Subject: Subsea saw for pipes and piles

Hello,

We remove old pipelines and piles offshore, and hired cutting sets cost us too many vessel days. Please design us a subsea diamond wire saw. It is lowered from the vessel, clamps itself to the pipe and cuts it through with a running loop of wire. It must take pipes from 102 to 406 mm outside diameter, standing or lying. We know the size before each dive, so hand settings on deck are fine.

It works in the sea, down to 300 m. On a standing pile it must hold its own weight with the slings slack, and keep its grip if a hose fails. A jammed or broken wire must not wreck it. If the supply fails, a diver must be able to back the wire out by hand.

Our panel gives 30 L/min at 185 bar for cutting, 15 L/min at 100 bar for feeding and 8 L/min at 70 bar for clamping, through two 3/4 in and four 1/2 in quick couplers. We want no electrics on the saw. Our wire has 10.3 mm beads and needs at least 11 m/s. The feed must run steadily at 15 mm/min, and the wire must be back at its start within four minutes of a full cut. We lift with a three-leg sling and 5/8 in bow shackles.

Rigged for lifting, with the slings laid down, the saw has to fit a transport frame 2.0 m long, 1.8 m wide and 1.0 m high inside, and weigh no more than 320 kg.

With our partner yards we would take about 20 a year, at around £45,000 each without the wire. I understand that you mill, turn, weld and fit in your own shop, and buy in castings, forgings, profile cutting, sheet work, gears, mouldings, prints, heat treatment and coatings.

Regards,
Head of subsea equipment

# The design

## What the pipe and the sea ask for

A pipe sits in a V of pads with 100° between its faces. A 406 mm pipe then has its centre 203 / sin 50° = 265 mm from the apex and its far side at 468 mm. The wire must start clear of the near side and finish past the far one.

The load cases are:

- **Hanging on a pile:** 240 kg is 2.35 kN along the pipe.
- **Pipe lying, cut from above:** the feed lifts the bow back out (about 800 N). I add the wire's cutting force (about 350 N) in case it drags, so 1.15 kN.
- **Jammed wire:** the feed pushes until something gives. I set that at 2 kN. In a cut from above the bow's weight adds up to 0.8 kN. With the span bowed 100 mm over its 390 mm half-length, the wire then carries 1,400 / 0.25 = 5.6 kN.

## Choices that set the layout

| Question | Chosen | Rejected, and why |
|---|---|---|
| Feed | Tr 26 x 5 screw, hydraulic motor | A 32 mm cylinder at 15 mm/min takes 804 mm² x 15 = 12 cm³/min, too little to throttle steadily. The screw's motor takes 1.2 L/min and the screw locks itself. |
| Clamp for all sizes | Arms on carriers with three settings, 90 mm apart | With fixed pivots the roller reaches 305 mm. A 102 mm pipe's surface is 410 mm away. |
| Frame | Bolted plates, posts and box beams | Welding softens 6061-T6 and pulls the rail seats out of line. Castings need patterns that 20 saws a year at this price won't repay. |
| Drive wheel | 196 mm radius to the wire | With the same motor, a 118 mm wheel like the guides gives 7.5 m/s. |

The frame has a base plate and a deck, 353 mm apart, with the clamps between them. The bow slides above the deck on three rails, so its travel overlaps the frame's length.

## A loop that stays tight

The bow is two 12 mm plates, 92 mm apart, with four wheels: drive, tension and two front idlers. The idlers stand 780 mm apart. Their 262 mm covers leave 518 mm for the pipe. The liners' 10.6 mm grooves take your 10.3 mm beads.

A 46 cc motor on 30 L/min turns at about 610 rpm, which is 12.5 m/s. At 185 bar it gives at most 135 N m, or 690 N of pull. The wire wraps 110° of the drive wheel. With 950 N in the slack side, that pull needs a friction of ln(1,640 / 950) / 1.92 = 0.28 on wet rubber, so the liner must be tested.

The drive and tension wheels sit on pivoting carriers. A hand knob on a threaded rod sets the drive carrier. A die spring pushes the tension carrier and follows the wire as it bows. The same movement works a small master cylinder, whose oil throttles the feed valve. If the wire breaks, a urethane buffer catches the spring link.

In a jam the near idler carries √2 x 5.6 = 7.9 kN. The bowed wire turns 104° round the far one, which carries 2 x 5.6 x sin 52° = 8.8 kN. Its 20 mm axle sees 4.4 kN x 34 mm / 673 mm³ = 222 MPa at the ring groove. Annealed 316 yields at about 205 MPa, so both idler axles are of duplex 2205, which yields at 450 MPa. The other axles and the carriers have yet to be worked out at 5.6 kN.

## A feed that gives way first

| Axis | Needs | Has |
|---|---|---|
| Wire | 11 m/s | 12.5 m/s, up to 135 N m |
| Feed | 1.15 kN | 1.5 kN rated, clutch slips at 2 kN |
| Clamp arm | 5.4 kN of grip from both | 1.85–2.65 kN m each; plain rollers grip with 2.8 kN at a friction of 0.2 |

The feed motor gives 11 N m. Planet sets of 36:1 and a 15:21 chain make 50.4:1, far more than the screw can stand, so a friction clutch sets the limit. Disc springs press it with 1,260 N: 2 faces x 0.11 x 1,260 N x 19.5 mm = 5.4 N m, or about 2 kN at the nut. The washers are oil-filled bronze, so wet and dry friction should be alike.

At 15 L/min the 8 cc motor runs at 1,875 rpm and the bow at 186 mm/min. The 582 mm stroke takes 3.1 minutes. A 10 mm square on the screw's tail lets a diver wind it. He must also slip the clutch.

## Holding on to the pipe

A 50 mm cylinder at 70 bar pushes 13.7 kN on each arm's heel. At its poorest lever the roller, 267 mm from the pivot, still presses with 1,850 / 0.267 = 6.9 kN. At a friction of 0.2 the two rollers alone hold 2.8 kN along the pipe, and the pads add to that. A grip that keeps a load from falling should hold twice its weight, 2 x 2.7 = 5.4 kN at 275 kg, about twice what plain rollers give. So rings of teeth, 1.3 mm deep, run round the rollers and bite against sliding along the pipe. The rollers are of hardened 17-4 PH, because annealed 316 would blunt on the pipe.

A pilot-operated check valve built into each cylinder's cap locks the oil behind the piston. In the flow divider it would leave the hoses beyond it unguarded, and a burst one would free the arm. With the valve in the cap, 1,963 mm² x 7 MPa = 13.7 kN stays on the heel whichever hose bursts. But oil shrinks by about 0.07% per kelvin, and 70 bar squeezes it by only 0.5%, so locked oil that cools by 7 K can lose its whole push. The slings must therefore stay taut, with the panel feeding the clamp, until its oil is as cold as the sea. A 6 mm tube along the barrel brings the pilot oil from the head end. Valves outside on the cap ports would stand in the way of the head-end hoses, which pass close by.

On a 406 mm pipe each guide post takes 15.4 kN sideways. The 40 mm post sees 721 N m / 6,283 mm³ = 115 MPa. A tie joins the feet of the two rear studs, so their opposite loads cancel. A two-pronged pin through the deck sets each carrier, and a sprung plunger keeps the pin in.

## Lifting

Two removable tube arms and a rear post take the slings. For a lying pipe the saw hangs from two 30 mm eye holes, in the tails of the deck and the base plate. If the side arms carry everything, each takes 1,177 N up and 315 N inward: (1,177 x 521 + 315 x 539) / 6,160 mm³ = 127 MPa in S355, or 146 MPa at 275 kg. The snatch of a heaving vessel comes on top, and must be worked out before the proof load.

## Making 20 a year

| Pieces | Material | Process | What it asks of the shape |
|---|---|---|---|
| Deck, base, bow, carrier and arm plates | Aluminium 6061-T6 | Profile cut, bored, powder coated | Flat, edges rounded to R2 |
| Beams, blocks | Aluminium 6061-T6 | Sawn, milled, tapped | Stock sections |
| Frame and bow webs | Aluminium 6061-T6 | Profile cut, tapped in the edges, anodised | Flat, 20 mm thick |
| Guide and lifting posts, spools, wheel halves | Aluminium 6061-T6 | Turned, anodised | Round; posts and spools have tapped ends |
| Axles, pins, drive hub, spindle | Stainless 316; idler axles duplex 2205 | Turned | Shoulders and ring grooves |
| Clamp rollers | Stainless 17-4 PH | Turned, hardened | Teeth in plain rings |
| Wheel liners | Natural rubber | Moulded | Closed rings, trapped by split wheels |
| Wheel covers | ABS | Vacuum formed | 3° draft, holes cut afterwards |
| Pads | Phenolic laminate | Cut and drilled | Flat, replaceable |
| Lifting arms | Steel S355 | Tube bent, painted | One 310 mm bend |

The guide posts, pivot pins and wheel axles stand in recesses 4 mm deep, which place them and take their shear.

Motors, cylinders, planet sets, screw and nut, rails, bearings, valves, couplers, wire and shackles are bought. Catalogue parts suit the price better than special gears.

## Keeping the sea in its place

Wheel bearings have one seal toward the sea and grease behind it. The reducer is full of oil, with a compensator at 0.3 bar above the sea. The centre beam is vented. Plain bushes are a PPS compound that hardly swells, except the bronze ones in the cylinders' eyes. Two zinc anodes serve frame and bow, and earth straps cross the bushes.

Two 5/8 in hoses hang in loops from the bulkhead to the wire motor. Steel tubes lead to the feed valve and flow divider, and 3/8 in hoses go on from there.

## Assembly and service

1. Fit the bulkhead, valves, lift socket, lower pads and guide posts to the base.
2. Lower the clamps over their posts.
3. Build the deck with beams, rails and feed drive, and lower it on.
4. Add the lower bow, both wheel carriers, then the top plate.
5. Fit the wire, tighten the knob, add hoses and lifting gear, bleed and test.

A new loop goes on over the top with the knob backed off. The guide wheels are greased through their lower covers. Index pins lift out only with the bow fully back.

## Check against the brief

| Target | Verdict |
|---|---|
| 102–406 mm | Met: at the rear setting a 102 mm pipe's surface is 288 mm from the pivot, within the rollers' 305 mm; the straight wire ends 103 mm past a 406 mm pipe, just enough for a bow of 100 mm, and cutting bows it about 390 x 350 / (2 x 950) = 72 mm |
| Holds its weight | To be tested: 2.8 kN at an assumed friction of 0.2, against 2.35 kN, or 2.7 kN if the saw weighs 275 kg; the test must show 5.4 kN |
| Grip after hose failure | Not shown yet: no hose lies between a check valve and its piston, so each arm keeps its 13.7 kN once the clamp's oil is as cold as the sea; that valves and seals hold it through a cut, as the oil cools, is to be tested, and if they don't, each cap needs an accumulator behind its valve |
| Jammed wire | Missed in a cut from above: the idler axles hold, but the other axles and the carriers aren't worked out at 5.6 kN; that the clutch slips at 2 kN is to be tested |
| Broken wire | To be tested: 47 J into the buffer |
| Wire backed out by hand | Met: 5.4 N m to slip the clutch and about 3.1 N m to move 1.15 kN make 8.5 N m on the square, for at most 117 turns |
| 11 m/s | Met at the drive wheel: 12.5 m/s; the wet liner's grip is to be tested |
| Steady at 15 mm/min | To be tested |
| Back within 4 min | Met: 3.1 min, or 3.5 min if a tenth of the oil leaks past the motor |
| 2.0 x 1.8 x 1.0 m | Met: 1.81 x 1.60 x 0.90 m, arms open, over hoses and shackles |
| Couplers and supplies, no electrics | Met: two 3/4 in and four 1/2 in couplers, and every drive is hydraulic |
| Three-leg sling, 5/8 in shackles | Fit met: 26 mm tongues in 27 mm jaws; the lifting gear is to be proof-loaded |
| 320 kg | To be weighed: 240 kg estimated, perhaps 275 kg with arms and slings |
| 300 m | To be tested |
| £45,000 | Not costed; flat plates, stock bar and catalogue drives serve it |

Some weak spots stay open. With the loop fully taken up, the wire passes the rear lifting post by about 23 mm; how far it whips must be worked out. With the knob backed off, the inner motor hose may come within 7 mm of a clamp hose, so it needs a clip or a sleeve. Wheels, rollers, adjuster bar and spring block have no strap to an anode, so they need rinsing after each dive. Can your crews do that? If not, these parts need anodes of their own.

Three things hold up the saw's release:

1. Finish the jam sums for the rest of the bow, and strengthen what bends. The model that follows doesn't have that.
2. Pull the clamped saw along a wet pipe. If it slips below 5.4 kN, the clamp needs larger cylinders, and posts to match.
3. Settle the weak spots above, the snatch on the lifting arms and the clamp's grip after a hose failure.

design.py (build123d, millimetres) builds the pieces and their assembly, and ends with product, the parts list, where each made piece names the folder of its shop programs. Its other words: bodies: what moves as one, the first standing still; joins: how the copies of a body hold; joints: a tree, each at 0 in the pose drawn; stops: copies that meet at the end of a range; loops: pins that close a linkage; couples: gears, screws, belts and cables; followers: pushed along until they touch; springs: their two ends; cables: drawn only; order: each copy with the way it comes from, and how far; show: about six seconds of the product at work; stands: false if it is held, hung or bolted down; mounted: what a wall, door or bench holds; yearly: how many are made in a year; spec: the ratings, loads, sizes and flows of such a product; drives: what moves each axis; tools: tool points with their payload; unit: two parts of one bought reducer or screw; tolerances: datums, sizes and fits that matter, by piece. Part 1 of 5:

FILE: design.py
import math
from collections import defaultdict

from build123d import *


# Subsea diamond wire saw. X is the feed, toward the pipe; Y runs across the bow; the near side is -Y.

# ---- heights
PLATE, EDGE_R = 12, 2
Z_UNDER, EYE_H = 68, 62  # on deck the saw stands on the lift socket's flat and the rear eyebolt
POST_L = 353
BEAM_H, BEAM_WALL = 120, 10
GUIDE_H = 44  # rail and carriage
BOW_GAP, CARRIER_GAP = 92, 64
Z_BASE = Z_UNDER + PLATE
Z_DECK = Z_BASE + POST_L + PLATE
Z_BEAM = Z_DECK + BEAM_H
Z_BOW = Z_BEAM + GUIDE_H
Z_WIRE = Z_BOW + PLATE + BOW_GAP / 2

# ---- threads: ISO pitch (coarse, and M25 x 1.5) and ISO 273 clearance hole
PITCH = {5: 0.8, 6: 1, 8: 1.25, 10: 1.5, 12: 1.75, 16: 2, 20: 2.5, 25: 1.5}
CLEAR = {6: 6.6, 8: 9, 10: 11, 12: 13.5, 16: 17.5, 20: 21}
PLAY = 0.05  # off a pin that turns in a reamed hole
SUNK_HEAD = {6: 13.44, 8: 17.92, 10: 22.4, 12: 26.88, 16: 33.6}  # ISO 10642
RING_GROOVE = {20: (19, 1.3), 25: (23.9, 1.3), 32: (30.3, 1.6)}  # DIN 471, by the shaft
BUSH_SEAT, BUSH_PLAY, BUSH_FLANGE = {16: 18, 20: 23, 22: 25, 25: 28, 32: 36}, 0.1, 1.5  # plain bushes, by their bore; pressed in, they are E10
SUN_KEYWAY, CLUTCH_KEYWAY, HUB_KEYWAY = (4, 7.8), (5, 10.3), (8, 15.8)  # DIN 6885: width, and floor from the axis
RECESS, RECESS_PLAY, POST_THREAD = 4, 0.1, {10: 25, 12: 26, 16: 35}  # posts, pins and axles stand in recesses that place them and take their shear

# ---- bonding: each screw carries the anodes' current from a bare seat to a bare thread, and straps cross the polymer bushes and the slides
BARE_SEAT = 1.7  # the spot that is masked under a head or nut, in diameters of its hole
STRAP_D, STRAP_Z, STRAP_SCREW = 4.5, 2.8, 6  # 6 mm2, sheathed
TERMINAL_W, TERMINAL_T, TERMINAL_HOLE, TERMINAL_REACH, TERMINAL_BARREL = 10, 1.7, 6.4, 18, (5.5, 3.8, 8)  # ring terminal for M6
BOW_BOND, WHEEL_BOND, BASE_BOND, ARM_BOND, CLAMP_BONDS = (55, 225), (10, 325), (600, 185), (-10, 35), [(-185, -15), (-225, -15)]

# ---- frame
CENTRE_W, CENTRE_X0, CENTRE_L = 100, -365, 1000
SIDE_W, SIDE_X0, SIDE_L, SIDE_Y = 120, 200, 800, 326
CENTRE_SCREWS = [(12, -13), (12, 13), *((x, y) for x in (80, 365, 665, 955) for y in (-30, 30))]
VENT_D, VENT_AT, SIDE_VENT_AT = 7, (10, 36), (986, 96)
SIDE_SCREWS = [(x, y) for x in (40, 400, 760) for y in (-35, 35)]
CENTRE_SLOTS, SIDE_SLOTS = [(-142, 0, 236, 50), (150, 0, 250, 60)], [(420, SIDE_Y, 310, 80), (780, SIDE_Y + 10, 300, 60)]  # x, y, length, width: they lighten the deck under its beams
PLUG_L, PLUG_W, PLUG_BORE, PLUG_BORE_Z = 100, 79, 50, 66
PLUG_BOLTS = [(y, z) for y in (-28, 28) for z in (24, 96)]
END_T, END_HALF, END_H = 20, 58, 150
GUSSET_Z, GUSSET_SCREWS = 135, (-35, 0, 35)
END_X = CENTRE_X0 - END_T
REAR_POST_X, REAR_POST_D, REAR_POST_H = -528, 45, 263
REAR_SPACER_X, REAR_SPACER_D = -317, 45
FRAME_WEB_X, FRAME_WEB_L, FRAME_WEB_RIM, FRAME_WEB_SCREWS = 340, 220, 45, (20, 80, 140, 200)  # it takes the lower pads' load up to the deck
DECK_EYE, BASE_EYE, EYE_HOLE = (-371, -92), (-365, 0), 30  # the two points for a vertical cut
EYEBOLTS = [(-266, -14), (668, -213), (668, 213), (305, 0)]
CHANNEL_AT, CHANNEL_ANGLE, CHANNEL_L, CHANNEL_H, CHANNEL_W, CHANNEL_WALL = (-285, 3), 9, 620, 150, 50, 6
CHANNEL_BOLTS = (95, 325, 585)
LARGE_UNIONS, SMALL_UNIONS, UNION_Z = (32, 160), (285, 365, 445, 525), 78
CHANNEL_ANODE, BOW_ANODE, ANODE_D, ANODE_H = (420, 24), (130, -165), 51, 14  # one for the frame, one for the bow, which the carriages insulate
UNION_GAP, UNION_GRIP, FLARE = 2, 12, 37  # beyond its lock nut a union enters the coupler and seats on a 37 degree cone (ISO 8434-2)
VALVE_S, VALVE_OFF, BLOCK_BOLTS = (325, 485), -112, (-25, 25)  # feed valve and flow divider, along the channel
TUBE_D, TUBE_WALL, TUBE_BEND, TUBE_LEG, TUBE_OFF, TUBE_SEAT = 12, 1.5, 30, 50, -16, 14  # a loop of tube joins each small union to its valve, in cutting-ring elbows (ISO 8434-1, 12L)
HOSE_END = 35  # the stiff, crimped end of a 3/8 in hose
CAP_LOOPS = {"near": ((190, -40, 330), (-1, -1, 1)), "far": ((210, -10, 340), (-3, 2, 3))}  # place and way: each cap-end hose has the length to go round its carrier's tail at the rearmost index
FEED_LOOPS, FEED_LOOP_WAY = [(3, 66, 410), (17, 94, 410)], (-1, 1, 1)  # the feed motor's hoses sweep round the deck's edge
RAIL_L, RAIL_PITCH, RAIL_HOLES, RAIL_SPAN, RAIL_D, RAIL_Z, RAIL_FOOT = 750, 120, 7, 58, 16, 18, 6
SIDE_RAIL_X0 = 205
CARRIAGES, CARRIAGE_FLOAT = [(20, 0), (590, SIDE_Y), (590, -SIDE_Y)], 1  # two steer the bow; the near one floats sideways
CARRIAGE_L, CARRIAGE_W, CARRIAGE_HOLES = 100, 104, [(x, y) for x in (-34, 34) for y in (-43, 43)]

# ---- pads
V_APEX, V_ANGLE, V_START = 648, 50, 25
PAD_L, PAD_H, PAD_T, SEAT_T, SEAT_H = 220, 150, 18, 25, 160
PAD_BOLTS, PAD_BOLT_Z, PAD_COUNTERBORE = (-80, 80), 125, (21, 12)
SEAT_SCREWS = (-90, -45, 0, 45, 90)
SEAT_FLAT_X = CENTRE_X0 + CENTRE_L  # the centre beam's end backs each upper seat, on a flat along its corner
YOKE_T, YOKE_GAP, YOKE_DEPTH, YOKE_ROOT_R = 20, 15, 55, 10  # a yoke backs both lower seats, and is jacked against the frame web
YOKE_SHOULDER, YOKE_TIP = (60, 30), (84, 18)  # from the centre line, or from the seat's middle, and radius

# ---- lifting gear
LIFT_X, LIFT_Y, LIFT_TOP, LIFT_D, LIFT_WALL, LIFT_BEND, LIFT_ROOT = 592, 746, 533, 50, 4, 310, 70
SOCKET_D, SOCKET_WALL, SOCKET_L, SOCKET_FLAT = 70, 9.5, 450, 34
SOCKET_BAR, SOCKET_FOOT, SOCKET_FLOOR, SOCKET_DRAIN = 75, 150, LIFT_ROOT - 2, 24  # the socket's middle stays square, so its foot holds the arms upright
SOCKET_BOLTS = [(x, y) for x in (-24, 24) for y in (-45, 45)]
SOCKET_CROSS, CROSS_HOLE = (100, 190), 13  # ISO 273, fine
Z_LIFT = Z_UNDER - SOCKET_FLAT
LUG_PLUG_D, LUG_PLUG, LUG_RIM, LUG_H, LUG_PIN, LUG_CROSS, TONGUE = 41.2, 70, 4, 66, 40, 35, 26
REAR_TONGUE_H, REAR_PIN = 96, 70
SHACKLE_D, SHACKLE_R, SHACKLE_RISE, SHACKLE_JAW, SHACKLE_EYE = 17, 33, 78, 27, 42
SLING_D, SLING_R, SLING_EYE, SLING_TOP, SLING_LEAN = 14, 30, 130, 1500, 15  # the slings end below the crane's hook

# ---- feed; the drawn bow stands FEED_BACK from its rear stop
STROKE, FEED_BACK = 582, 290  # at that stop the wire, taken up fully, passes the rear post by 23
SCREW_Y, SCREW_Z, SCREW_D, SCREW_LEAD = 115, Z_BEAM - 2, 26, 5
BLOCK_X0, BLOCK_L, BLOCK_W, BLOCK_DROP = -59, 50, 70, 34
BLOCK_BOLT_XY = [(x, y) for x in (12, 38) for y in (-22, 22)]
NUT_D, NUT_FLANGE, NUT_FLANGE_T, NUT_PCD = 38, 66, 10, 51
REAR_STOP_X, FRONT_STOP_X = BLOCK_X0 - FEED_BACK, BLOCK_X0 + BLOCK_L + NUT_FLANGE_T + STROKE - FEED_BACK
STOP_D, STOP_L, STOP_PIN_D = 36, 16, 6  # collars on the screw: the nut runs against them and the clutch slips
BRACKET_X = FRONT_STOP_X + STOP_L + 2.5
BRACKET_T, BRACKET_W, BRACKET_BOLTS = 20, 60, (-17, 17)
CHAIN_PITCH, CHAIN_ROLLER, CHAIN_LINKS, TOOTH_W = 9.525, 6.35, 36, 5.3  # ISO 606 06B-1
CLUTCH_TEETH, PINION_TEETH = 21, 15
CLUTCH_R, PINION_R = (CHAIN_PITCH / 2 / math.sin(math.pi / n) for n in (CLUTCH_TEETH, PINION_TEETH))
CHAIN_C = 85  # between the sprockets; the chain would be taut at 85.2
MOTOR_Z = SCREW_Z - CHAIN_C
THRUST_LIP, THRUST_D, THRUST_W, THRUST_GROOVE = 3, 42, 12, (44.5, 1.85)  # bearing 6004 and its DIN 472 ring
CLUTCH_X = END_X + THRUST_LIP  # the clutch stack runs rearward from here
CLUTCH_NOSE, CLUTCH_FLANGE, CLUTCH_HUB_L, FRICTION_T, PRESSURE_T, DISC_H, DISCS, CLUTCH_COLLAR_L = 5, 6, 60, 3, 8, 2, 4, 14  # each disc is pressed down from 2.85, onto the flat of its curve: 0.3 of wear costs 4%
CLUTCH_D, CLUTCH_THREAD, CLUTCH_PIN_D, DISC_T, FRICTION_D = 25, 25, 5, 1.25, 50
SPROCKET_S = CLUTCH_NOSE + CLUTCH_FLANGE + FRICTION_T + TOOTH_W / 2
CLUTCH_PIN_S = SPROCKET_S + TOOTH_W / 2 + FRICTION_T + PRESSURE_T / 2
PRESSURE_KEYWAY = CLUTCH_PIN_D + 0.2, 17
REDUCER_D, REDUCER_L, REDUCER_BORE, REDUCER_FLOOR, REDUCER_PCD, REDUCER_PILOT = 80, 110, 56, 34, 68, 40
OUTPUT_BEARINGS, OUTPUT_BEARING_W, O_RING_GROOVE = (4, 21), 9, (58.3, 2, 4)  # two 6002; the groove squeezes a 56 x 1.5 O-ring by 23%
STAGE_L, RING_BORE, STAGES = 22, 46, (4, 3, 3)  # planet sets, from the output end
INPUT_SUN_L, FEED_SHAFT_D, FEED_SHAFT_L, FEED_KEY_S = 18.3, 12, 23, 14  # the sun floats on its key between the first carrier and the motor
OIL_PORT, OIL_PORT_Z, OIL_HOLE = (8, 1), 17, 3  # M8 x 1, between the output bearings
BLEED_Z = REDUCER_FLOOR + len(STAGES) * STAGE_L  # air passes along the ring gear's tooth gaps and gathers behind it

# ---- bow
PIVOT_X, PIVOT_Y, EAR_X, EAR_Y, IDLER_X, IDLER_Y = 0, 220, 585, 457, 809, 390
BOW_OPENING, BOW_HOLES = (170, 190), (258, 138, 54)
WEB_AT, WEB_ANGLE, WEB_PITCH, WEB_END, WEB_T, WEB_SLOT = (23, 190), 21.5, 201, 13, 20, (160, 50)
BOW_SPACERS = [(-88, 0), (316, 0), (444, 278)]
AXLE_D, PIVOT_D, CARRIER_SPACER_D = 20, 25, 30
TENSION_AXLE, TENSION_TIP = (0, 390), (166, 442)
DRIVE_AXLE, DRIVE_TIP, DRIVE_SPACER = (-25, -506), (204, -488), (0, -286)
DRIVE_SWING, TENSION_SWING = [-6.55, 8.83], [-8.83, 5.07]  # between the stops of the adjuster and of the spring link
COVER_BOLT_R, COVER_BOLT_ANGLES = 112, (0, 96, 227)
FLUSH_D, FLUSH_WINDOW = 5, (12, 23)  # a hollow pin in the flush hole enters a window in the guide cover, and keeps it in line: diameter, and place from the axle
IDLER_FLUSH, TENSION_FLUSH, DRIVE_FLUSH = (26, 210), (20, 235), 20  # from the axle: distance and angle

# ---- wheels; z = 0 is the wire's plane
BEAD_D, BEAD_L, BEAD_PITCH, ROPE_D = 10.3, 15, 22, 7
GUIDE_R, DRIVE_R = 118, 196  # to the wire's middle
LINER_W, LINER_IN, LINER_OUT, GUIDE_RIM, DRIVE_RIM = 20, 14, 2, 122, 193
HALF_T, HUB_T, BEARING_Z = 15, 22, 5
LINER_SQUEEZE, O_RING_GAP = 1, 2.8  # the halves grip the liner; a 20 x 3.5 O-ring presses each guide cover to its plate
GUIDE_COVER, DRIVE_COVER, COVER_T, COVER_EDGE = (131, 24), (200, 20), 3, 14  # radius and depth
GUIDE_SCREWS, GUIDE_WINDOWS = (6, 94, 30), (6, 67, 40)  # count, radius, and first angle or diameter
GREASE_R, GREASE_WAY, GREASE_WINDOW = 50, (4, 2), 20  # grease goes in below, along the split to the bearings, and out above
DRAINS, DRAIN_D, DRAIN_IN = 6, 16, 26  # round the floor of each lower cover
BALANCE_D, BALANCE_R, BALANCE_ANGLES = 40, 92, (-70, -38, 38, 70)  # from the last cover bolt: holes let the sea in near the hub, so the drive wheel's swirl can't suck its covers onto it
WHEEL_SEAT_D, SPINDLE_JOURNAL_D = 46.98, 25.01  # N7 and k6: the rings that turn against the wire's pull are pressed, and their bearings have C3 clearance
STUB_SPIGOT, STUB_SHOULDER = 25, 34  # the stub axle's spigot takes the drive wheel's pull, and its shoulder the moment
DRIVE_SCREWS, DRIVE_WINDOWS, HUB_SCREWS = (12, 170, 15), (6, 110, 80), (6, 45)
LINER_LUGS, LUG_D = 6, 16  # they key the drive liner to its wheel
HUB_D, HUB_FLANGE_D, HUB_BOTTOM = 70, 110, 34
SUPPORT_D, SUPPORT_L, SUPPORT_PCD, SUPPORT_PILOT, SUPPORT_FLANGE = 120, 100, 98, 70, 172
SAE_B_PILOT, SAE_B_PILOT_L, SAE_B_BOLTS, SAE_B_RECESS = 101.6, 9.7, 146, 10.5  # SAE J744 B two-bolt flange, 101-2
MOTOR_SHAFT_D, MOTOR_SHAFT_L, MOTOR_KEY, MOTOR_KEY_L, MOTOR_KEYSEAT = 22.22, 41.2, 6.35, 28.6, 7.47  # SAE J744 shaft 22-1: 7/8 in, with a 1/4 in square key
MOTOR_KEY_S = MOTOR_SHAFT_L - 1 - MOTOR_KEY_L / 2
SPINDLE_TOP, SPINDLE_SHOULDER, SPINDLE_END = 3, 61, 133
SPINDLE_D, SPINDLE_SEAT, SPINDLE_DRILL, SPINDLE_BORE_L = 25, 8.5, 22, 42
MOTOR_KEYWAY, MOTOR_KEYWAY_L, UNDERCUT_D, UNDERCUT_W = (MOTOR_KEY, 14), 32, 29, 5  # the slotting tool runs out into the undercut

# ---- tension adjuster and spring link, along their own axes from the carrier's tip
PIN_D, EAR_PIN_D, EYE_W, BALL_W = 16, 20, 32, 21
KNOB_S, KNOB_L, KNOB_D, KNOB_SPIGOT, KNOB_SEAT, BALL_R = 140, 30, 36, 24, 22, 42
KNOB_BUSH_L, KNOB_GROOVE, EAR_BUSH_L, TIP_BUSH_L = 11.5, 17, 30, 15  # nothing turns or slides in bare aluminium
ADJUSTER_ROD, ADJUSTER_START, ADJUSTER_TRAVEL, ADJUSTER_PULL = 202, 36, 40, 34  # travel to slip the loop off, and to take up a stretched one
ADJUSTER_THREADS = 40, 140  # at the rod end and at the knob
BAR_S = KNOB_S + KNOB_L + BUSH_FLANGE
ADJUSTER_BORE, ADJUSTER_BORE_L = 22.5, ADJUSTER_START + ADJUSTER_ROD + ADJUSTER_TRAVEL - BAR_S
STOP_PIN_S = KNOB_S + KNOB_L + KNOB_SPIGOT + ADJUSTER_PULL + 2
BLOCK_SQ, BLOCK_REAR, BLOCK_FRONT, SPRING_SEAT, SLOT = 50, 20, 205, 165, (49, 154)
SPRING_POCKET, WINDOW_FLOOR, WINDOW_H, WINDOW_R, DOWEL_D, STRIKER_PIN = 28, 20, 42, 5.5, 4, (5, 30)
ROD_GUIDE_SEAT, ROD_GUIDE_FLANGE, ROD_GUIDE_NOSE = (16, 8), (26, 2), 55  # diameter and length; the guide leads the rod and seats the spring
BLOCK_FLUSH = 8, 13, (131, 10)  # a countersunk hole to rinse the window
STRIKER_S, STRIKER_T, STRIKER_H, ACTUATOR_Y, SPRING_TRAVEL = 86, 16, WINDOW_H - 1, -45, 30  # the travel pays out 25 of loop as the wire bows
WING_L, WING_Y, WING_BOLT_S = 68, (-26, -64), 14  # the striker's wing, level with the block's top
TAPPET_D, TAPPET_L = 10, 75  # it only pushes the actuator's plunger, and leaves it when the wire stretches or breaks
BUFFER_D, BUFFER_BORE, BUFFER_L = 32, 11.7, 32  # it takes the spring's 47 J when the wire breaks, in 10 of crush
SPRING_SLACK = STRIKER_S + STRIKER_T + BUFFER_L - SLOT[1]  # it takes up 13 of loop, and the wire keeps 950 N to the end
PILOT_S, PLUNGER_S, GLAND_S, PLUNGER_STROKE = -8, 24, 44, 35  # the port lies at the blind end, beyond the link's travel
SPRING_OD, SPRING_WIRE, SPRING_COILS, SPRING_FREE, SPRING_FITTED = 25.4, 4.4, 37, 305, 235
SPRING_ROD_D, SPRING_ROD_S, SPRING_ROD_L, ROD_THREAD = 12, SLOT[0] + SPRING_TRAVEL, 315, 62
EYE_D, EYE_END, EYE_NOSE_D, EYE_NOSE_L = 40, 35, 15.4, 65  # the nose reaches into the free spring and has 9 of thread before it presses

# ---- clamp; the carrier's frame has its origin at the arm's pivot and X along the row of index holes
ARM_PIVOT, INDEX_ANGLE, INDEX_PITCH, INDEX_STEPS = (975, -380), 17, 90, 2
CLAMP_GAP, ARM_GAP = 84, 113
Z_CLAMP = Z_DECK - 2 * PLATE - 2 - ARM_GAP / 2
INDEX_HOLES = [(-657 + k * INDEX_PITCH, 50) for k in range(4)]
GUIDE_POSTS, GUIDE_POST_D, STUD_D, STUD_L = [(-297, 50), (-560, 0)], 40, 32, 146  # a post down to the base, and a short stud
TIE_W, TIE_SLOT, TIE_RIM = 60, (25, 4), 26  # the tie joins both studs' feet, so the two clamps' reactions cancel; its slot's height, and the room above it
Z_TIE = Z_DECK - PLATE - STUD_L - PLATE
COLLARS, COLLAR_W, COLLAR_HEAD = {STUD_D: (54, 21.5), GUIDE_POST_D: (60, 25)}, 15, 6  # by the bore: outside, and the screw from the axis
COLLAR_Z = CLAMP_GAP / 2 + PLATE + 0.2  # from the clamp's middle
CLAMP_PIN_D, FOOT_PIN_L = 32, 118
CARRIER_SPOOLS, CYLINDER_FOOT = [(-121, -14), (-290, -10)], (-657, -37)
ARM_TIP, ARM_HEEL, ARM_SPOOLS = (193, 185), (-113, -157), [(0, -100), (115, 75)]
ARM_PINS, ARM_PIN_FLAT, ARM_FLAT_L, FLAT_PLAY = [((0, 0), -55), (ARM_HEEL, 125)], 13, RECESS + 0.5, 0.3  # pivot and heel: a flat, across the load, keeps each from turning in its recesses
ARM_PIN_HOLE, ARM_PIN_MOUTH = 20, 19  # the screw's head reaches through the plate into the pin
SPOOL_D, SPOOL_WAIST, ROLLER_D, ROLLER_L = 64, 36, 76, 108
ROLLER_GROOVES, ROLLER_PITCH, ROLLER_BITE = 32, 3, 1.3  # V-grooves leave rings of teeth, which bite against sliding along the pipe
ARM_OPEN, ARM_SHUT = -16, 56
CYLINDER_SHUT, CYLINDER_STROKE, CYLINDER_HEAD, CYLINDER_EYE_W, CYLINDER_EYE_R = 556, 230, 76, 30, 28
INDEX_D, PRONG_D = 25, 24.7
PRONG_L, PIN_BAR_W, PIN_BAR_T = 142, 34, 15  # the prongs pass both carrier plates
KEEPER, KEEPER_SCREWS, KEEPER_GAP = (60, 20, 30), (-20, 20), 1  # a block beside each pin bar, whose sprung plunger stands over the bar and keeps the pin in
KEEPER_THREAD, KEEPER_PIN_D, KEEPER_PULL, KEEPER_HEX = (12, 1.5), 6, 6, (14, 7)  # index plunger M12 x 1.5
KEEPER_Z = PIN_BAR_T + 0.5 + KEEPER_PIN_D / 2
LANYARD_D, LANYARD_HOLE, LANYARD_S, LANYARD_OFF = 2, 5, -15, 80  # a lanyard with swaged stops ties each pin bar to the deck

# ---- plate outlines: the circles (x, y, r) that they wrap, anticlockwise; a negative r is a hollow
V_ROOT = (649, 0, -10)
DECK_TAIL = [(-380, 25, 30), (REAR_POST_X, 0, 36), (-424, -66, -15), (*DECK_EYE, 36), (-319, -70, -15)]
DECK_HORN = [(-20, -115, -60), (215, -362, 30), (640, -452, -60), (760, -355, 60), (995, -365, 50), (1010, -292, 30), (874, -222, -40)]
BASE_SIDE = [(190, -205, -80), (360, -215, 35), (450, -215, 35), (530, -250, -30), (640, -250, -30), (705, -245, 35), (806, -248, 32)]
BOW_BACK, BOW_THROAT = (135, 0, 260), (591, 0, -230)
BOW_ARM = [(-47, -215, -20), (PIVOT_X, -PIVOT_Y, 26), (38, -257, -20), (535, -449, -20), (EAR_X, -EAR_Y, 26), (IDLER_X, -IDLER_Y, 27)]
TENSION_OUTLINE = [(PIVOT_X, PIVOT_Y, 22), (74, 327, -20), (*TENSION_TIP, 19), (*TENSION_AXLE, 26)]
CARRIER_OUTLINE = [(0, 0, 50), (-117, 55, 50), (-297, 55, 50), (-665, 50, 35), (*CYLINDER_FOOT, 35), (-330, -160, -100), (-150, -55, 50)]  # under the deck
ARM_OUTLINE = [(*ARM_HEEL, 38), (-10, -85, 82), (*ARM_TIP, 33), (158, 150, 32), (30, 130, -60), (0, 0, 52), (-92, -58, -50)]

UP, DOWN = (Align.CENTER, Align.CENTER, Align.MIN), (Align.CENTER, Align.CENTER, Align.MAX)
AHEAD = (Align.MIN, Align.CENTER, Align.CENTER)


# ---------------------------------------------------------------- places

def polar(r, angle, about=(0, 0)):
    return about[0] + r * math.cos(math.radians(angle)), about[1] + r * math.sin(math.radians(angle))


def ring(count, r, start=0, about=(0, 0)):
    return [polar(r, start + 360 * k / count, about) for k in range(count)]


def both(points):
    """Each point and its image on the other side of the centre line."""
    return [(x, side * y) for side in (-1, 1) for x, y in points]


def facing(point, normal):
    return Location(Plane(point, z_dir=normal))


def on_top(points, z):
    return [Pos(x, y, z) for x, y in points]


def under(points, z):
    return [Pos(x, y, z) * Rot(180, 0, 0) for x, y in points]


def plan(place, points):
    """Where points of a placed piece lie in the plan."""
    return [tuple((place * Pos(*p)).position)[:2] for p in points]


def aimed(start, end, z):
    return Pos(*start, z) * Rot(0, 0, math.degrees(math.atan2(end[1] - start[1], end[0] - start[0])))


CHANNEL = Pos(*CHANNEL_AT, Z_BASE) * Rot(0, 0, CHANNEL_ANGLE)
CARRIER = Pos(*ARM_PIVOT, Z_CLAMP) * Rot(0, 0, -INDEX_ANGLE)
ARM = Pos(*ARM_PIVOT, Z_CLAMP)
FOOT_XY, HEEL_XY = plan(CARRIER, [CYLINDER_FOOT])[0], plan(ARM, [ARM_HEEL])[0]
CYLINDER, CYLINDER_L = aimed(FOOT_XY, HEEL_XY, Z_CLAMP), math.dist(FOOT_XY, HEEL_XY)
ADJUSTER, ADJUSTER_L = aimed(DRIVE_TIP, (EAR_X, -EAR_Y), Z_WIRE), math.dist(DRIVE_TIP, (EAR_X, -EAR_Y))
LINK, LINK_L = aimed(TENSION_TIP, (EAR_X, EAR_Y), Z_WIRE), math.dist(TENSION_TIP, (EAR_X, EAR_Y))
# a seat's face is y = 0 and looks along -y, at the pipe
SEATS = [Pos(V_APEX, 0) * Rot(0, 0, side * V_ANGLE) * Pos(V_START + PAD_L / 2, side * PAD_T) * Rot(0, 0, 90 - 90 * side) for side in (-1, 1)]
SEAT_XY = [p for seat in SEATS for p in plan(seat, [(x, SEAT_T / 2) for x in SEAT_SCREWS])]
SOCKET_XY = [(LIFT_X + x, y) for x, y in SOCKET_BOLTS]
YOKE_X = FRAME_WEB_X + FRAME_WEB_L + YOKE_GAP
POST_XY, STUD_XY = ([(x, y), (x, -y)] for x, y in plan(CARRIER, GUIDE_POSTS))
INDEX_PIN = CARRIER * Pos(*INDEX_HOLES[0], Z_DECK - Z_CLAMP) * Pos(INDEX_PITCH / 2, 0)  # the near one; +Y is inboard
KEEPER_Y = PIN_BAR_W / 2 + KEEPER_GAP + KEEPER[1] / 2
KEEPER_XY, LANYARD_XY = both(plan(INDEX_PIN, [(x, KEEPER_Y) for x in KEEPER_SCREWS])), both(plan(INDEX_PIN, [(LANYARD_S, -LANYARD_OFF)]))
BEAM_XY = [(CENTRE_X0 + x, y) for x, y in CENTRE_SCREWS] + both([(SIDE_X0 + x, SIDE_Y + y) for x, y in SIDE_SCREWS])
BRACKET_XY = [(BRACKET_X + BRACKET_T / 2, SCREW_Y + y) for y in BRACKET_BOLTS]
FRAME_WEB_XY = [(FRAME_WEB_X + x, 0) for x in FRAME_WEB_SCREWS]
GUSSET_HOLES = [(y, GUSSET_Z + PLATE / 2) for y in GUSSET_SCREWS]
CHANNEL_XY = plan(CHANNEL, [(s, 20) for s in CHANNEL_BOLTS])
VALVES = [CHANNEL * Pos(s, VALVE_OFF) for s in VALVE_S]
VALVE_XY = [p for valve in VALVES for p in plan(valve, [(x, 0) for x in BLOCK_BOLTS])]
WEB_XY = both([polar(k * WEB_PITCH, WEB_ANGLE, WEB_AT) for k in range(4)])
PIVOTS, EARS, IDLERS = both([(PIVOT_X, PIVOT_Y)]), both([(EAR_X, EAR_Y)]), both([(IDLER_X, IDLER_Y)])
CARRIAGE_XY = [(x + u, y + v) for x, y in CARRIAGES for u, v in CARRIAGE_HOLES]
BLOCK_XY = [(BLOCK_X0 + x, SCREW_Y + y) for x, y in BLOCK_BOLT_XY]
COVER_BOLTS = [polar(COVER_BOLT_R, a) for a in COVER_BOLT_ANGLES]
COVER_XY = [polar(COVER_BOLT_R, a, DRIVE_AXLE) for a in COVER_BOLT_ANGLES]
BALANCE_HOLES = [polar(BALANCE_R, a - COVER_BOLT_ANGLES[-1]) for a in BALANCE_ANGLES]  # the lower cover is fitted upside down
SAE_B_XY = ring(2, SAE_B_BOLTS / 2, 90)
RAIL_S = [(RAIL_L - (RAIL_HOLES - 1) * RAIL_PITCH) / 2 + k * RAIL_PITCH for k in range(RAIL_HOLES)]
GREASE_PORTS = [facing((x, y, -100), (x, y, 0)) for x, y in ring(2, SUPPORT_D / 2)]  # nipple and plug
OIL_PORTS = [facing((x, y, OIL_PORT_Z), (x, y, 0)) for x, y in ring(4, REDUCER_D / 2)[:2]]  # compensator below, charge coupling outboard
BLEED_PORT = facing((-REDUCER_D / 2, 0, BLEED_Z), (-1, 0, 0))  # at the top of the gear chamber
IDLER_FLUSH_XY, TENSION_FLUSH_XY = both([polar(*IDLER_FLUSH, IDLERS[1])]), polar(*TENSION_FLUSH, TENSION_AXLE)
WHEEL_BONDS = both([WHEEL_BOND])
WIRE_WHEELS = [(*DRIVE_AXLE, DRIVE_R), (*IDLERS[0], GUIDE_R), (*IDLERS[1], GUIDE_R), (*TENSION_AXLE, GUIDE_R)]


# ---------------------------------------------------------------- features

def wrapped(circles):
    """The tangents and arcs round a row of circles; one without a radius is a corner."""
    normals = []
    for (x0, y0, r0), (x1, y1, r1) in zip(circles, circles[1:] + circles[:1]):
        normals.append(math.degrees(math.atan2(y1 - y0, x1 - x0) - math.acos((r0 - r1) / math.hypot(x1 - x0, y1 - y0))))
    edges = []
    for k, (x, y, r) in enumerate(circles):
        start, end = normals[k - 1], normals[k]
        sweep = (end - start) % 360 if r > 0 else -((start - end) % 360)
        nx, ny, nr = circles[(k + 1) % len(circles)]
        if r:
            edges.append(Edge.make_three_point_arc(*(polar(r, a, (x, y)) for a in (start, start + sweep / 2, end))))
        edges.append(Edge.make_line(polar(r, end, (x, y)), polar(nr, end, (nx, ny))))
    return edges


def profile(circles, plane=Plane.XY):
    with BuildSketch(plane) as sketch:
        make_face(wrapped(circles))
    return sketch.sketch


def blended(circles, thick=PLATE):
    """A profile-cut plate, its edges rounded over for the powder coat."""
    levels = extrude(profile(circles), amount=thick).edges().group_by(Axis.Z)
    fillet(levels[0] + levels[-1], EDGE_R)


def mirrored(circles):
    return [(x, -y, r) for x, y, r in reversed(circles)]


def section(points):
    """Half the section of a round piece: (radius, z), or (radius, z, chamfer)."""
    corners = []
    for k, point in enumerate(points):
        here = Vector(point[:2])
        near = [Vector(points[(k + step) % len(points)][:2]) for step in (-1, 1)]
        corners += [here + (n - here).normalized() * point[2] for n in near] if point[2:] else [here]
    with BuildSketch(Plane.XZ) as sketch:
        with BuildLine():
            Polyline(*corners, close=True)
        make_face()
    return sketch.sketch


def holes(d, points):
    with Locations(*points):
        Hole(d / 2)


def drilled(d, depth, places):
    with Locations(*places):
        Cylinder(d / 2, depth, align=DOWN, mode=Mode.SUBTRACT)


def recesses(d, points, on_the_top):
    drilled(d + RECESS_PLAY, RECESS, on_top(points, PLATE) if on_the_top else under(points, 0))


def tap_drill(size):
    return round(size - PITCH[size] - 0.01, 1)


def tapped(size, depth, places):
    """Blind threads; the drill goes three pitches deeper."""
    drilled(size, depth, places)
    drilled(tap_drill(size), depth + 3 * PITCH[size], places)


def countersunk(size, places):
    """For ISO 10642 heads, through one plate."""
    head, bore = SUNK_HEAD[size] / 2, CLEAR[size] / 2
    drilled(CLEAR[size], PLATE, places)
    with Locations(*places):
        Cone(bore, head, head - bore, align=DOWN, mode=Mode.SUBTRACT)


def keyway(width, top):
    with Locations((top / 2, 0)):
        Box(top, width, 400, mode=Mode.SUBTRACT)


def keyseat(width, length, floor, z, side=1):
    """DIN 6885 A, on the +X or -X side of a shaft along Z."""
    with BuildSketch(Plane((side * floor, 0, z), x_dir=(0, 0, 1), z_dir=(side, 0, 0))) as seat:
        SlotOverall(length, width)
    extrude(seat.sketch, amount=width, mode=Mode.SUBTRACT)


def hexagon(flats, z):
    with BuildSketch(Plane.XY.offset(z)) as sketch:
        RegularPolygon(flats / 2, 6, major_radius=False)
    return sketch.sketch


def rod(d, start, end):
    way = Vector(end) - Vector(start)
    with Locations(facing(start, way)):
        Cylinder(d / 2, way.length, align=UP)


def ring_grooves(d, starts):
    """The section's corners at grooves for DIN 471 rings, upward."""
    floor, width = RING_GROOVE[round(d)] if starts else (d, 0)
    return [p for z in starts for p in ((d / 2, z), (floor / 2, z), (floor / 2, z + width), (d / 2, z + width))]


def post(d, length, size, depth, grooves=()):
    """A round bar, tapped at both ends."""
    with BuildPart() as part:
        revolve(section([(0, 0), (d / 2, 0, 0.5), *ring_grooves(d, grooves), (d / 2, length, 0.5), (0, length)]), Axis.Z)
        tapped(size, depth, [Pos(0, 0, length), Rot(180, 0, 0)])
    return part.part


def recessed_post(d, gap, size, grooves=()):
    """It spans the gap between two plates and enters both."""
    return post(d, gap + 2 * RECESS, size, POST_THREAD[size], grooves)


def sleeve(d, bore, length):
    with BuildPart() as part:
        revolve(section([(bore / 2, 0, 0.3), (d / 2, 0, 0.3), (d / 2, length, 0.3), (bore / 2, length, 0.3)]), Axis.Z)
    return part.part


# ---------------------------------------------------------------- frame

def make_deck():
    with BuildPart() as deck:
        blended([*DECK_TAIL, *DECK_HORN, V_ROOT, *mirrored(DECK_HORN)])
        with BuildSketch():
            for x, y, length, width in CENTRE_SLOTS + SIDE_SLOTS:
                with Locations(*(both([(x, y)]) if y else [(x, y)])):
                    RectangleRounded(length, width, 15)
        extrude(amount=PLATE, mode=Mode.SUBTRACT)
        holes(EYE_HOLE, [DECK_EYE])
        holes(CLEAR[16], [(REAR_POST_X, 0), *POST_XY, *STUD_XY])
        recesses(GUIDE_POST_D, POST_XY, False)
        recesses(STUD_D, STUD_XY, False)
        holes(LANYARD_HOLE, LANYARD_XY)
        holes(CLEAR[10], BRACKET_XY)
        holes(INDEX_D, both(plan(CARRIER, INDEX_HOLES)))
        countersunk(10, under(BEAM_XY + KEEPER_XY, 0))
        countersunk(12, under(SEAT_XY, 0))
        countersunk(10, on_top(FRAME_WEB_XY, PLATE))
        countersunk(12, on_top([(REAR_SPACER_X, 0)], PLATE))
    return deck.part


def make_base():
    with BuildPart() as base:
        blended([(*BASE_EYE, 37), *BASE_SIDE, V_ROOT, *mirrored(BASE_SIDE)])
        holes(EYE_HOLE, [BASE_EYE])
        holes(CLEAR[16], EYEBOLTS + POST_XY)
        recesses(GUIDE_POST_D, POST_XY, True)
        holes(CLEAR[12], [(REAR_SPACER_X, 0), *SOCKET_XY])
        holes(CLEAR[10], CHANNEL_XY + FRAME_WEB_XY)
        holes(CLEAR[8], VALVE_XY)
        holes(STRAP_SCREW, both([BASE_BOND]))
        countersunk(12, under(SEAT_XY, 0))
    return base.part


def make_frame_web():
    """Flat, as cut: Y is its height. The stud tie passes between its two windows and bears on the slot's ends."""
    top = Z_TIE + PLATE + TIE_SLOT[1] - Z_BASE
    with BuildPart() as web:
        with BuildSketch():
            Rectangle(FRAME_WEB_L, POST_L, align=Align.MIN)
            for low, high in ((FRAME_WEB_RIM, top - TIE_SLOT[0] - TIE_RIM), (top + TIE_RIM, POST_L - FRAME_WEB_RIM)):
                with Locations((FRAME_WEB_L / 2, (low + high) / 2)):
                    RectangleRounded(FRAME_WEB_L - 2 * FRAME_WEB_RIM, high - low, 30, mode=Mode.SUBTRACT)
            with Locations((STUD_XY[0][0] - FRAME_WEB_X, top - TIE_SLOT[0] / 2)):
                RectangleRounded(TIE_W + 0.4, TIE_SLOT[0], 3, mode=Mode.SUBTRACT)
        extrude(amount=WEB_T)
        tapped(10, 22, [facing((x, y, WEB_T / 2), (0, side, 0)) for x in FRAME_WEB_SCREWS for y, side in ((0, -1), (POST_L, 1))])
    return web.part


def make_stud_tie():
    span = math.dist(*STUD_XY)
    with BuildPart() as tie:
        with BuildSketch():
            SlotCenterToCenter(span, TIE_W)
        extrude(amount=PLATE)
        holes(CLEAR[16], ring(2, span / 2))
        recesses(STUD_D, ring(2, span / 2), True)
    return tie.part


def beam(width, length, screws, rail_start, plugged=0):
    with BuildPart() as part:
        with BuildSketch(Plane.YZ):
            with Locations((0, BEAM_H / 2)):
                RectangleRounded(width, BEAM_H, 2)
                Rectangle(width - 2 * BEAM_WALL, BEAM_H - 2 * BEAM_WALL, mode=Mode.SUBTRACT)
        extrude(amount=length)
        drilled(8, BEAM_WALL, on_top([(rail_start + s, 0) for s in RAIL_S], BEAM_H))
        drilled(10, BEAM_WALL, under(screws[plugged:], 0))
        if plugged:
            drilled(CLEAR[10], BEAM_WALL, under(screws[:plugged], 0))
            drilled(VENT_D, BEAM_WALL, on_top(both([VENT_AT]), BEAM_H))
            drilled(VENT_D, BEAM_WALL, [facing((SIDE_VENT_AT[0], side * width / 2, SIDE_VENT_AT[1]), (0, side, 0)) for side in (-1, 1)])
    return part.part


def make_centre_beam():
    return beam(CENTRE_W, CENTRE_L, CENTRE_SCREWS, 0, plugged=4)


def make_side_beam():
    return beam(SIDE_W, SIDE_L, SIDE_SCREWS, SIDE_RAIL_X0 - SIDE_X0)


def make_beam_plug():
    with BuildPart() as plug:
        with Locations((0, 0, BEAM_WALL)):
            Box(PLUG_L, PLUG_W, BEAM_H - 2 * BEAM_WALL - 2, align=(Align.MIN, Align.CENTER, Align.MIN))
        tapped(10, 22, under(CENTRE_SCREWS[:4], BEAM_WALL))
        drilled(PLUG_BORE, PLUG_L, [facing((0, 0, PLUG_BORE_Z), (-1, 0, 0))])
        tapped(10, 24, [facing((0, y, z), (-1, 0, 0)) for y, z in PLUG_BOLTS])
    return plug.part


def make_end_plate():
    """Flat, as cut: X is the saw's Y, Y its height above the deck, and z = 0 the rear face."""
    screw, motor = (SCREW_Y, SCREW_Z - Z_DECK), (SCREW_Y, MOTOR_Z - Z_DECK)
    with BuildPart() as plate:
        blended([(4 - END_HALF, 4, 4), (70, -20, -20), (*motor, 45), (*screw, 42), (70, END_H + 20, -20), (8 - END_HALF, END_H - 8, 8)], END_T)
        holes(CLEAR[10], PLUG_BOLTS)
        holes(36, [screw])
        drilled(THRUST_D, END_T - THRUST_LIP, on_top([screw], END_T))
        drilled(*THRUST_GROOVE, under([screw], THRUST_LIP + THRUST_W))
        holes(REDUCER_PILOT, [motor])
        holes(CLEAR[6], ring(4, REDUCER_PCD / 2, 45, motor) + GUSSET_HOLES)
        countersunk(6, under(ring(4, REDUCER_PCD / 2, 45, motor), 0) + on_top(GUSSET_HOLES, END_T))
    return plate.part


def make_gusset():
    reach = END_X - REAR_POST_X
    with BuildPart() as gusset:
        blended([(0, 0, 34), (reach, -50, 0), (reach, 50, 0)])
        holes(REAR_POST_D + 0.6, [(0, 0)])
        tapped(6, 13, [facing((reach, y, PLATE / 2), (1, 0, 0)) for y in GUSSET_SCREWS])
    return gusset.part


def tongue(z, height, pin):
    """Two flats and a hole for a shackle whose bolt lies along X."""
    with Locations((TONGUE / 2 + 20, 0, z), (-TONGUE / 2 - 20, 0, z)):
        Box(40, 80, height, align=UP, mode=Mode.SUBTRACT)
    drilled(CLEAR[20], TONGUE, [facing((TONGUE / 2, 0, z + pin), (1, 0, 0))])


def make_rear_post():
    r, top = REAR_POST_D / 2, REAR_POST_H + REAR_TONGUE_H
    with BuildPart() as part:
        revolve(section([(0, 0), (r, 0, 1), (r, top, 2), (0, top)]), Axis.Z)
        tongue(REAR_POST_H, REAR_TONGUE_H, REAR_PIN)
        tapped(16, POST_THREAD[16], [Rot(180, 0, 0)])
    return part.part


def make_lift_lug():
    r = LUG_PLUG_D / 2
    with BuildPart() as lug:
        revolve(section([(0, -LUG_PLUG), (r, -LUG_PLUG, 1), (r, 0), (LIFT_D / 2, 0), (LIFT_D / 2, LUG_RIM), (r, LUG_RIM), (r, LUG_RIM + LUG_H, 2), (0, LUG_RIM + LUG_H)]), Axis.Z)
        tongue(LUG_RIM + 1, LUG_H, LUG_PIN - LUG_RIM - 1)
        drilled(CROSS_HOLE, LIFT_D, [facing((LIFT_D / 2, 0, -LUG_CROSS), (1, 0, 0))])
    return lug.part


def make_lift_arm():
    top = LIFT_TOP - Z_LIFT
    with BuildPart() as arm:
        with BuildLine() as path:
            FilletPolyline((0, LIFT_ROOT, 0), (0, LIFT_Y, 0), (0, LIFT_Y, top), radius=LIFT_BEND)
        with BuildSketch(Plane.XZ.offset(-LIFT_ROOT)):
            Circle(LIFT_D / 2)
            Circle(LIFT_D / 2 - LIFT_WALL, mode=Mode.SUBTRACT)
        sweep(path=path.wire())
        drilled(CROSS_HOLE, 2 * LIFT_D, [facing((LIFT_D, y, z), (1, 0, 0)) for y, z in [*((y, 0) for y in SOCKET_CROSS), (LIFT_Y, top - LUG_CROSS)]])
    return arm.part


def make_lift_socket():
    ends = [facing((0, side * SOCKET_L / 2, 0), (0, side, 0)) for side in (-1, 1)]
    with BuildPart() as socket:
        Box(SOCKET_BAR, SOCKET_FOOT, SOCKET_BAR)
        rod(SOCKET_D, *(end.position for end in ends))
        Box(SOCKET_BAR, SOCKET_L, 2 * SOCKET_FLAT, mode=Mode.INTERSECT)
        drilled(SOCKET_D - 2 * SOCKET_WALL, SOCKET_L / 2 - SOCKET_FLOOR, ends)
        drilled(SOCKET_DRAIN, SOCKET_L, ends[:1])
        tapped(12, 32, on_top(SOCKET_BOLTS, SOCKET_FLAT))
        drilled(CROSS_HOLE, 2 * SOCKET_D, [facing((SOCKET_D, y, 0), (1, 0, 0)) for _, y in both([(0, y) for y in SOCKET_CROSS])])
    return socket.part


def make_channel():
    with BuildPart() as channel:
        Box(CHANNEL_L, CHANNEL_W, CHANNEL_H, align=Align.MIN)
        with Locations((0, 0, CHANNEL_WALL)):
            Box(CHANNEL_L, CHANNEL_W - CHANNEL_WALL, CHANNEL_H - 2 * CHANNEL_WALL, align=Align.MIN, mode=Mode.SUBTRACT)
        drilled(CLEAR[10], CHANNEL_WALL, under([(s, 20) for s in CHANNEL_BOLTS], 0))
        drilled(CLEAR[8], CHANNEL_WALL, on_top([CHANNEL_ANODE], CHANNEL_H))
        for d, row in ((25, LARGE_UNIONS), (17, SMALL_UNIONS)):
            drilled(d, CHANNEL_WALL, [facing((s, CHANNEL_W, UNION_Z), (0, 1, 0)) for s in row])
    return channel.part


def make_supply_tube():
    with BuildPart() as tube:
        with BuildLine(Plane.YZ) as path:
            Line((0, 0), (0, TUBE_LEG))
            CenterArc((-TUBE_BEND, TUBE_LEG), TUBE_BEND, 0, 180)
            Line((-2 * TUBE_BEND, TUBE_LEG), (-2 * TUBE_BEND, 0))
        with BuildSketch():
            Circle(TUBE_D / 2)
            Circle(TUBE_D / 2 - TUBE_WALL, mode=Mode.SUBTRACT)
        sweep(path=path.wire())
    return tube.part


def make_pad_seat():
    """It has the flat on both back corners, so that it serves on either side."""
    with BuildPart() as seat:
        Box(PAD_L, SEAT_T, SEAT_H, align=(Align.CENTER, Align.MIN, Align.MIN))
        for place in SEATS:
            split(bisect_by=Plane(place.inverse() * facing((SEAT_FLAT_X, 0, 0), (1, 0, 0))))
        drilled(CLEAR[10], SEAT_T, [facing((x, 0, PAD_BOLT_Z), (0, -1, 0)) for x in PAD_BOLTS])
        tapped(12, POST_THREAD[12], under([(x, SEAT_T / 2) for x in SEAT_SCREWS], 0))
    return seat.part


def make_seat_yoke():
    """It lies level behind the lower seats, and the pads' screws go into it."""
    (half, shoulder), (reach, tip) = YOKE_SHOULDER, YOKE_TIP
    slope, root = math.radians(V_ANGLE), YOKE_X + YOKE_DEPTH + YOKE_ROOT_R
    hollow = (root - V_APEX + (PAD_T + SEAT_T - YOKE_ROOT_R) / math.sin(slope)) * math.tan(slope)
    arm = [(YOKE_X + shoulder, -half, shoulder), (*plan(SEATS[0], [(-reach, SEAT_T + tip)])[0], tip), (root, -hollow, -YOKE_ROOT_R)]
    with BuildPart() as yoke:
        extrude(profile(arm + mirrored(arm)), amount=YOKE_T)
        tapped(10, POST_THREAD[10], [seat * facing((x, SEAT_T, YOKE_T / 2), (0, -1, 0)) for seat in SEATS for x in PAD_BOLTS])
        tapped(10, 32, [facing((YOKE_X, 0, YOKE_T / 2), (-1, 0, 0))])
    return yoke.part


def make_pad():
    """Lying on its back; Y is the height on its seat."""
    with BuildPart() as pad:
        with BuildSketch():
            with Locations((0, SEAT_H - PAD_H / 2)):
                RectangleRounded(PAD_L, PAD_H, 4)
        extrude(amount=PAD_T)
        fillet(pad.edges().group_by(Axis.Z)[-1], EDGE_R)
        holes(CLEAR[10], [(x, PAD_BOLT_Z) for x in PAD_BOLTS])
        drilled(*PAD_COUNTERBORE, on_top([(x, PAD_BOLT_Z) for x in PAD_BOLTS], PAD_T))
    return pad.part

# ---------------------------------------------------------------- feed

def make_feed_block():
    with BuildPart() as block:
        with Locations((0, 0, -BLOCK_DROP)):
            Box(BLOCK_L, BLOCK_W, BLOCK_DROP + Z_BOW - SCREW_Z, align=(Align.MIN, Align.CENTER, Align.MIN))
        drilled(NUT_D + 1, BLOCK_L, [facing((BLOCK_L, 0, 0), (1, 0, 0))])  # the nut floats until it is screwed down
        tapped(6, 14, [facing((BLOCK_L, y, z), (1, 0, 0)) for y, z in ring(4, NUT_PCD / 2)])
        tapped(8, 20, on_top(BLOCK_BOLT_XY, Z_BOW - SCREW_Z))
    return block.part


def make_screw_bracket():
    """Flat, as cut: the screw's axis is Z."""
    drop, half = SCREW_Z - Z_DECK, BRACKET_W / 2
    with BuildPart() as bracket:
        extrude(profile([(0, 0, half), (-half, -drop, 0), (half, -drop, 0)]), amount=BRACKET_T)
        holes(BUSH_SEAT[20], [(0, 0)])
        tapped(10, 22, [facing((x, -drop, BRACKET_T / 2), (0, -1, 0)) for x in BRACKET_BOLTS])
    return bracket.part


def make_rear_stop():
    """It also spaces the thread from the thrust bearing's inner ring."""
    r, length = STOP_D / 2, REAR_STOP_X - CLUTCH_X - THRUST_W
    with BuildPart() as collar:
        revolve(section([(10.05, 0, 0.3), (13, 0, 0.3), (13, 7), (r, 7, 0.5), (r, length, 0.5), (10.05, length, 0.3)]), Axis.Z)
    return collar.part


def make_front_stop():
    with BuildPart() as collar:
        add(sleeve(STOP_D, 20.1, STOP_L))
        drilled(STOP_PIN_D, STOP_D, [facing((STOP_D / 2, 0, STOP_L / 2), (1, 0, 0))])
    return collar.part


def make_reducer_housing():
    r, bore, pilot = REDUCER_D / 2, REDUCER_BORE / 2, REDUCER_PILOT / 2 - 2 * PLAY
    groove, near, far = O_RING_GROOVE[0] / 2, REDUCER_L - O_RING_GROOVE[1], REDUCER_L - O_RING_GROOVE[2]
    seat, clip = OUTPUT_BEARINGS[0], OUTPUT_BEARINGS[1] + OUTPUT_BEARING_W
    with BuildPart() as housing:
        revolve(section([(13, -6, 0.5), (pilot, -6, 0.5), (pilot, 0), (r, 0, 1), (r, REDUCER_L, 1), (bore, REDUCER_L, 0.5), (bore, near), (groove, near), (groove, far), (bore, far),
                         (bore, REDUCER_FLOOR), (16, REDUCER_FLOOR, 0.5), (16, clip + 1.3), (16.85, clip + 1.3), (16.85, clip), (16, clip), (16, seat), (13, seat)]), Axis.Z)  # DIN 472 ring 32, and a 15 x 26 seal
        tapped(6, 16, under(ring(4, REDUCER_PCD / 2, 45), 0) + on_top(ring(4, REDUCER_PCD / 2, 45), REDUCER_L))
        drilled(OIL_PORT[0], 12, OIL_PORTS)
        drilled(OIL_PORT[0] - OIL_PORT[1], r - 14, OIL_PORTS)
        drilled(OIL_PORT[0], r - bore + 1, [BLEED_PORT])
    return housing.part


def make_clutch_hub():
    r, face = CLUTCH_D / 2, CLUTCH_NOSE + CLUTCH_FLANGE
    with BuildPart() as hub:
        revolve(section([(8, 0, 0.5), (13, 0), (13, CLUTCH_NOSE), (26, CLUTCH_NOSE), (26, face), (r, face), (r, CLUTCH_HUB_L, 1), (8, CLUTCH_HUB_L, 0.5)]), Axis.Z)
        keyway(*CLUTCH_KEYWAY)
        drilled(CLUTCH_PIN_D, 6, [facing((-r, 0, CLUTCH_PIN_S), (-1, 0, 0))])
    return hub.part


def make_pressure_plate():
    with BuildPart() as plate:
        revolve(section([(12.6, 0), (25, 0), (25, 2), (42, 2, 0.5), (42, PRESSURE_T, 0.5), (12.6, PRESSURE_T, 0.5)]), Axis.Z)
        keyway(*PRESSURE_KEYWAY)
    return plate.part


def make_clutch_collar():
    with BuildPart() as collar:
        revolve(section([(CLUTCH_D / 2, 0), (26, 0, 0.5), (26, CLUTCH_COLLAR_L, 2), (CLUTCH_D / 2, CLUTCH_COLLAR_L)]), Axis.Z)
        set_screw, *spanner = (facing((x, y, CLUTCH_COLLAR_L / 2), (x, y, 0)) for x, y in ring(4, 26))
        drilled(6, 15, [set_screw])
        drilled(5, 7, spanner)
    return collar.part


# ---------------------------------------------------------------- bow

def bow_plate(lower):
    with BuildPart() as plate:
        blended([BOW_BACK, *BOW_ARM, BOW_THROAT, *mirrored(BOW_ARM)])
        holes(BOW_OPENING[1], [(BOW_OPENING[0], 0)])
        holes(BOW_HOLES[2], both([BOW_HOLES[:2]]))
        holes(CLEAR[12], PIVOTS + IDLERS)
        holes(CLEAR[10], WEB_XY + BOW_SPACERS + EARS)
        for d, points in ((PIVOT_D, PIVOTS), (AXLE_D, IDLERS), (EAR_PIN_D, EARS)):
            recesses(d, points, lower)
        if lower:
            holes(CLEAR[8], [*CARRIAGE_XY, *BLOCK_XY, BOW_ANODE])
            holes(STRAP_SCREW, both([BOW_BOND]))
        else:
            holes(FLUSH_D, IDLER_FLUSH_XY)
    return plate.part


def make_upper_bow_plate():
    return bow_plate(False)


def make_lower_bow_plate():
    return bow_plate(True)


def make_bow_web():
    """Flat, as cut: Y is its height."""
    with BuildPart() as web:
        with BuildSketch():
            with Locations((1.5 * WEB_PITCH, 0)):
                Rectangle(3 * WEB_PITCH + 2 * WEB_END, BOW_GAP)
                with GridLocations(WEB_PITCH, 0, 3, 1):
                    SlotOverall(*WEB_SLOT, mode=Mode.SUBTRACT)
        extrude(amount=WEB_T)
        tapped(10, 22, [facing((k * WEB_PITCH, side * BOW_GAP / 2, WEB_T / 2), (0, side, 0)) for k in range(4) for side in (-1, 1)])
    return web.part
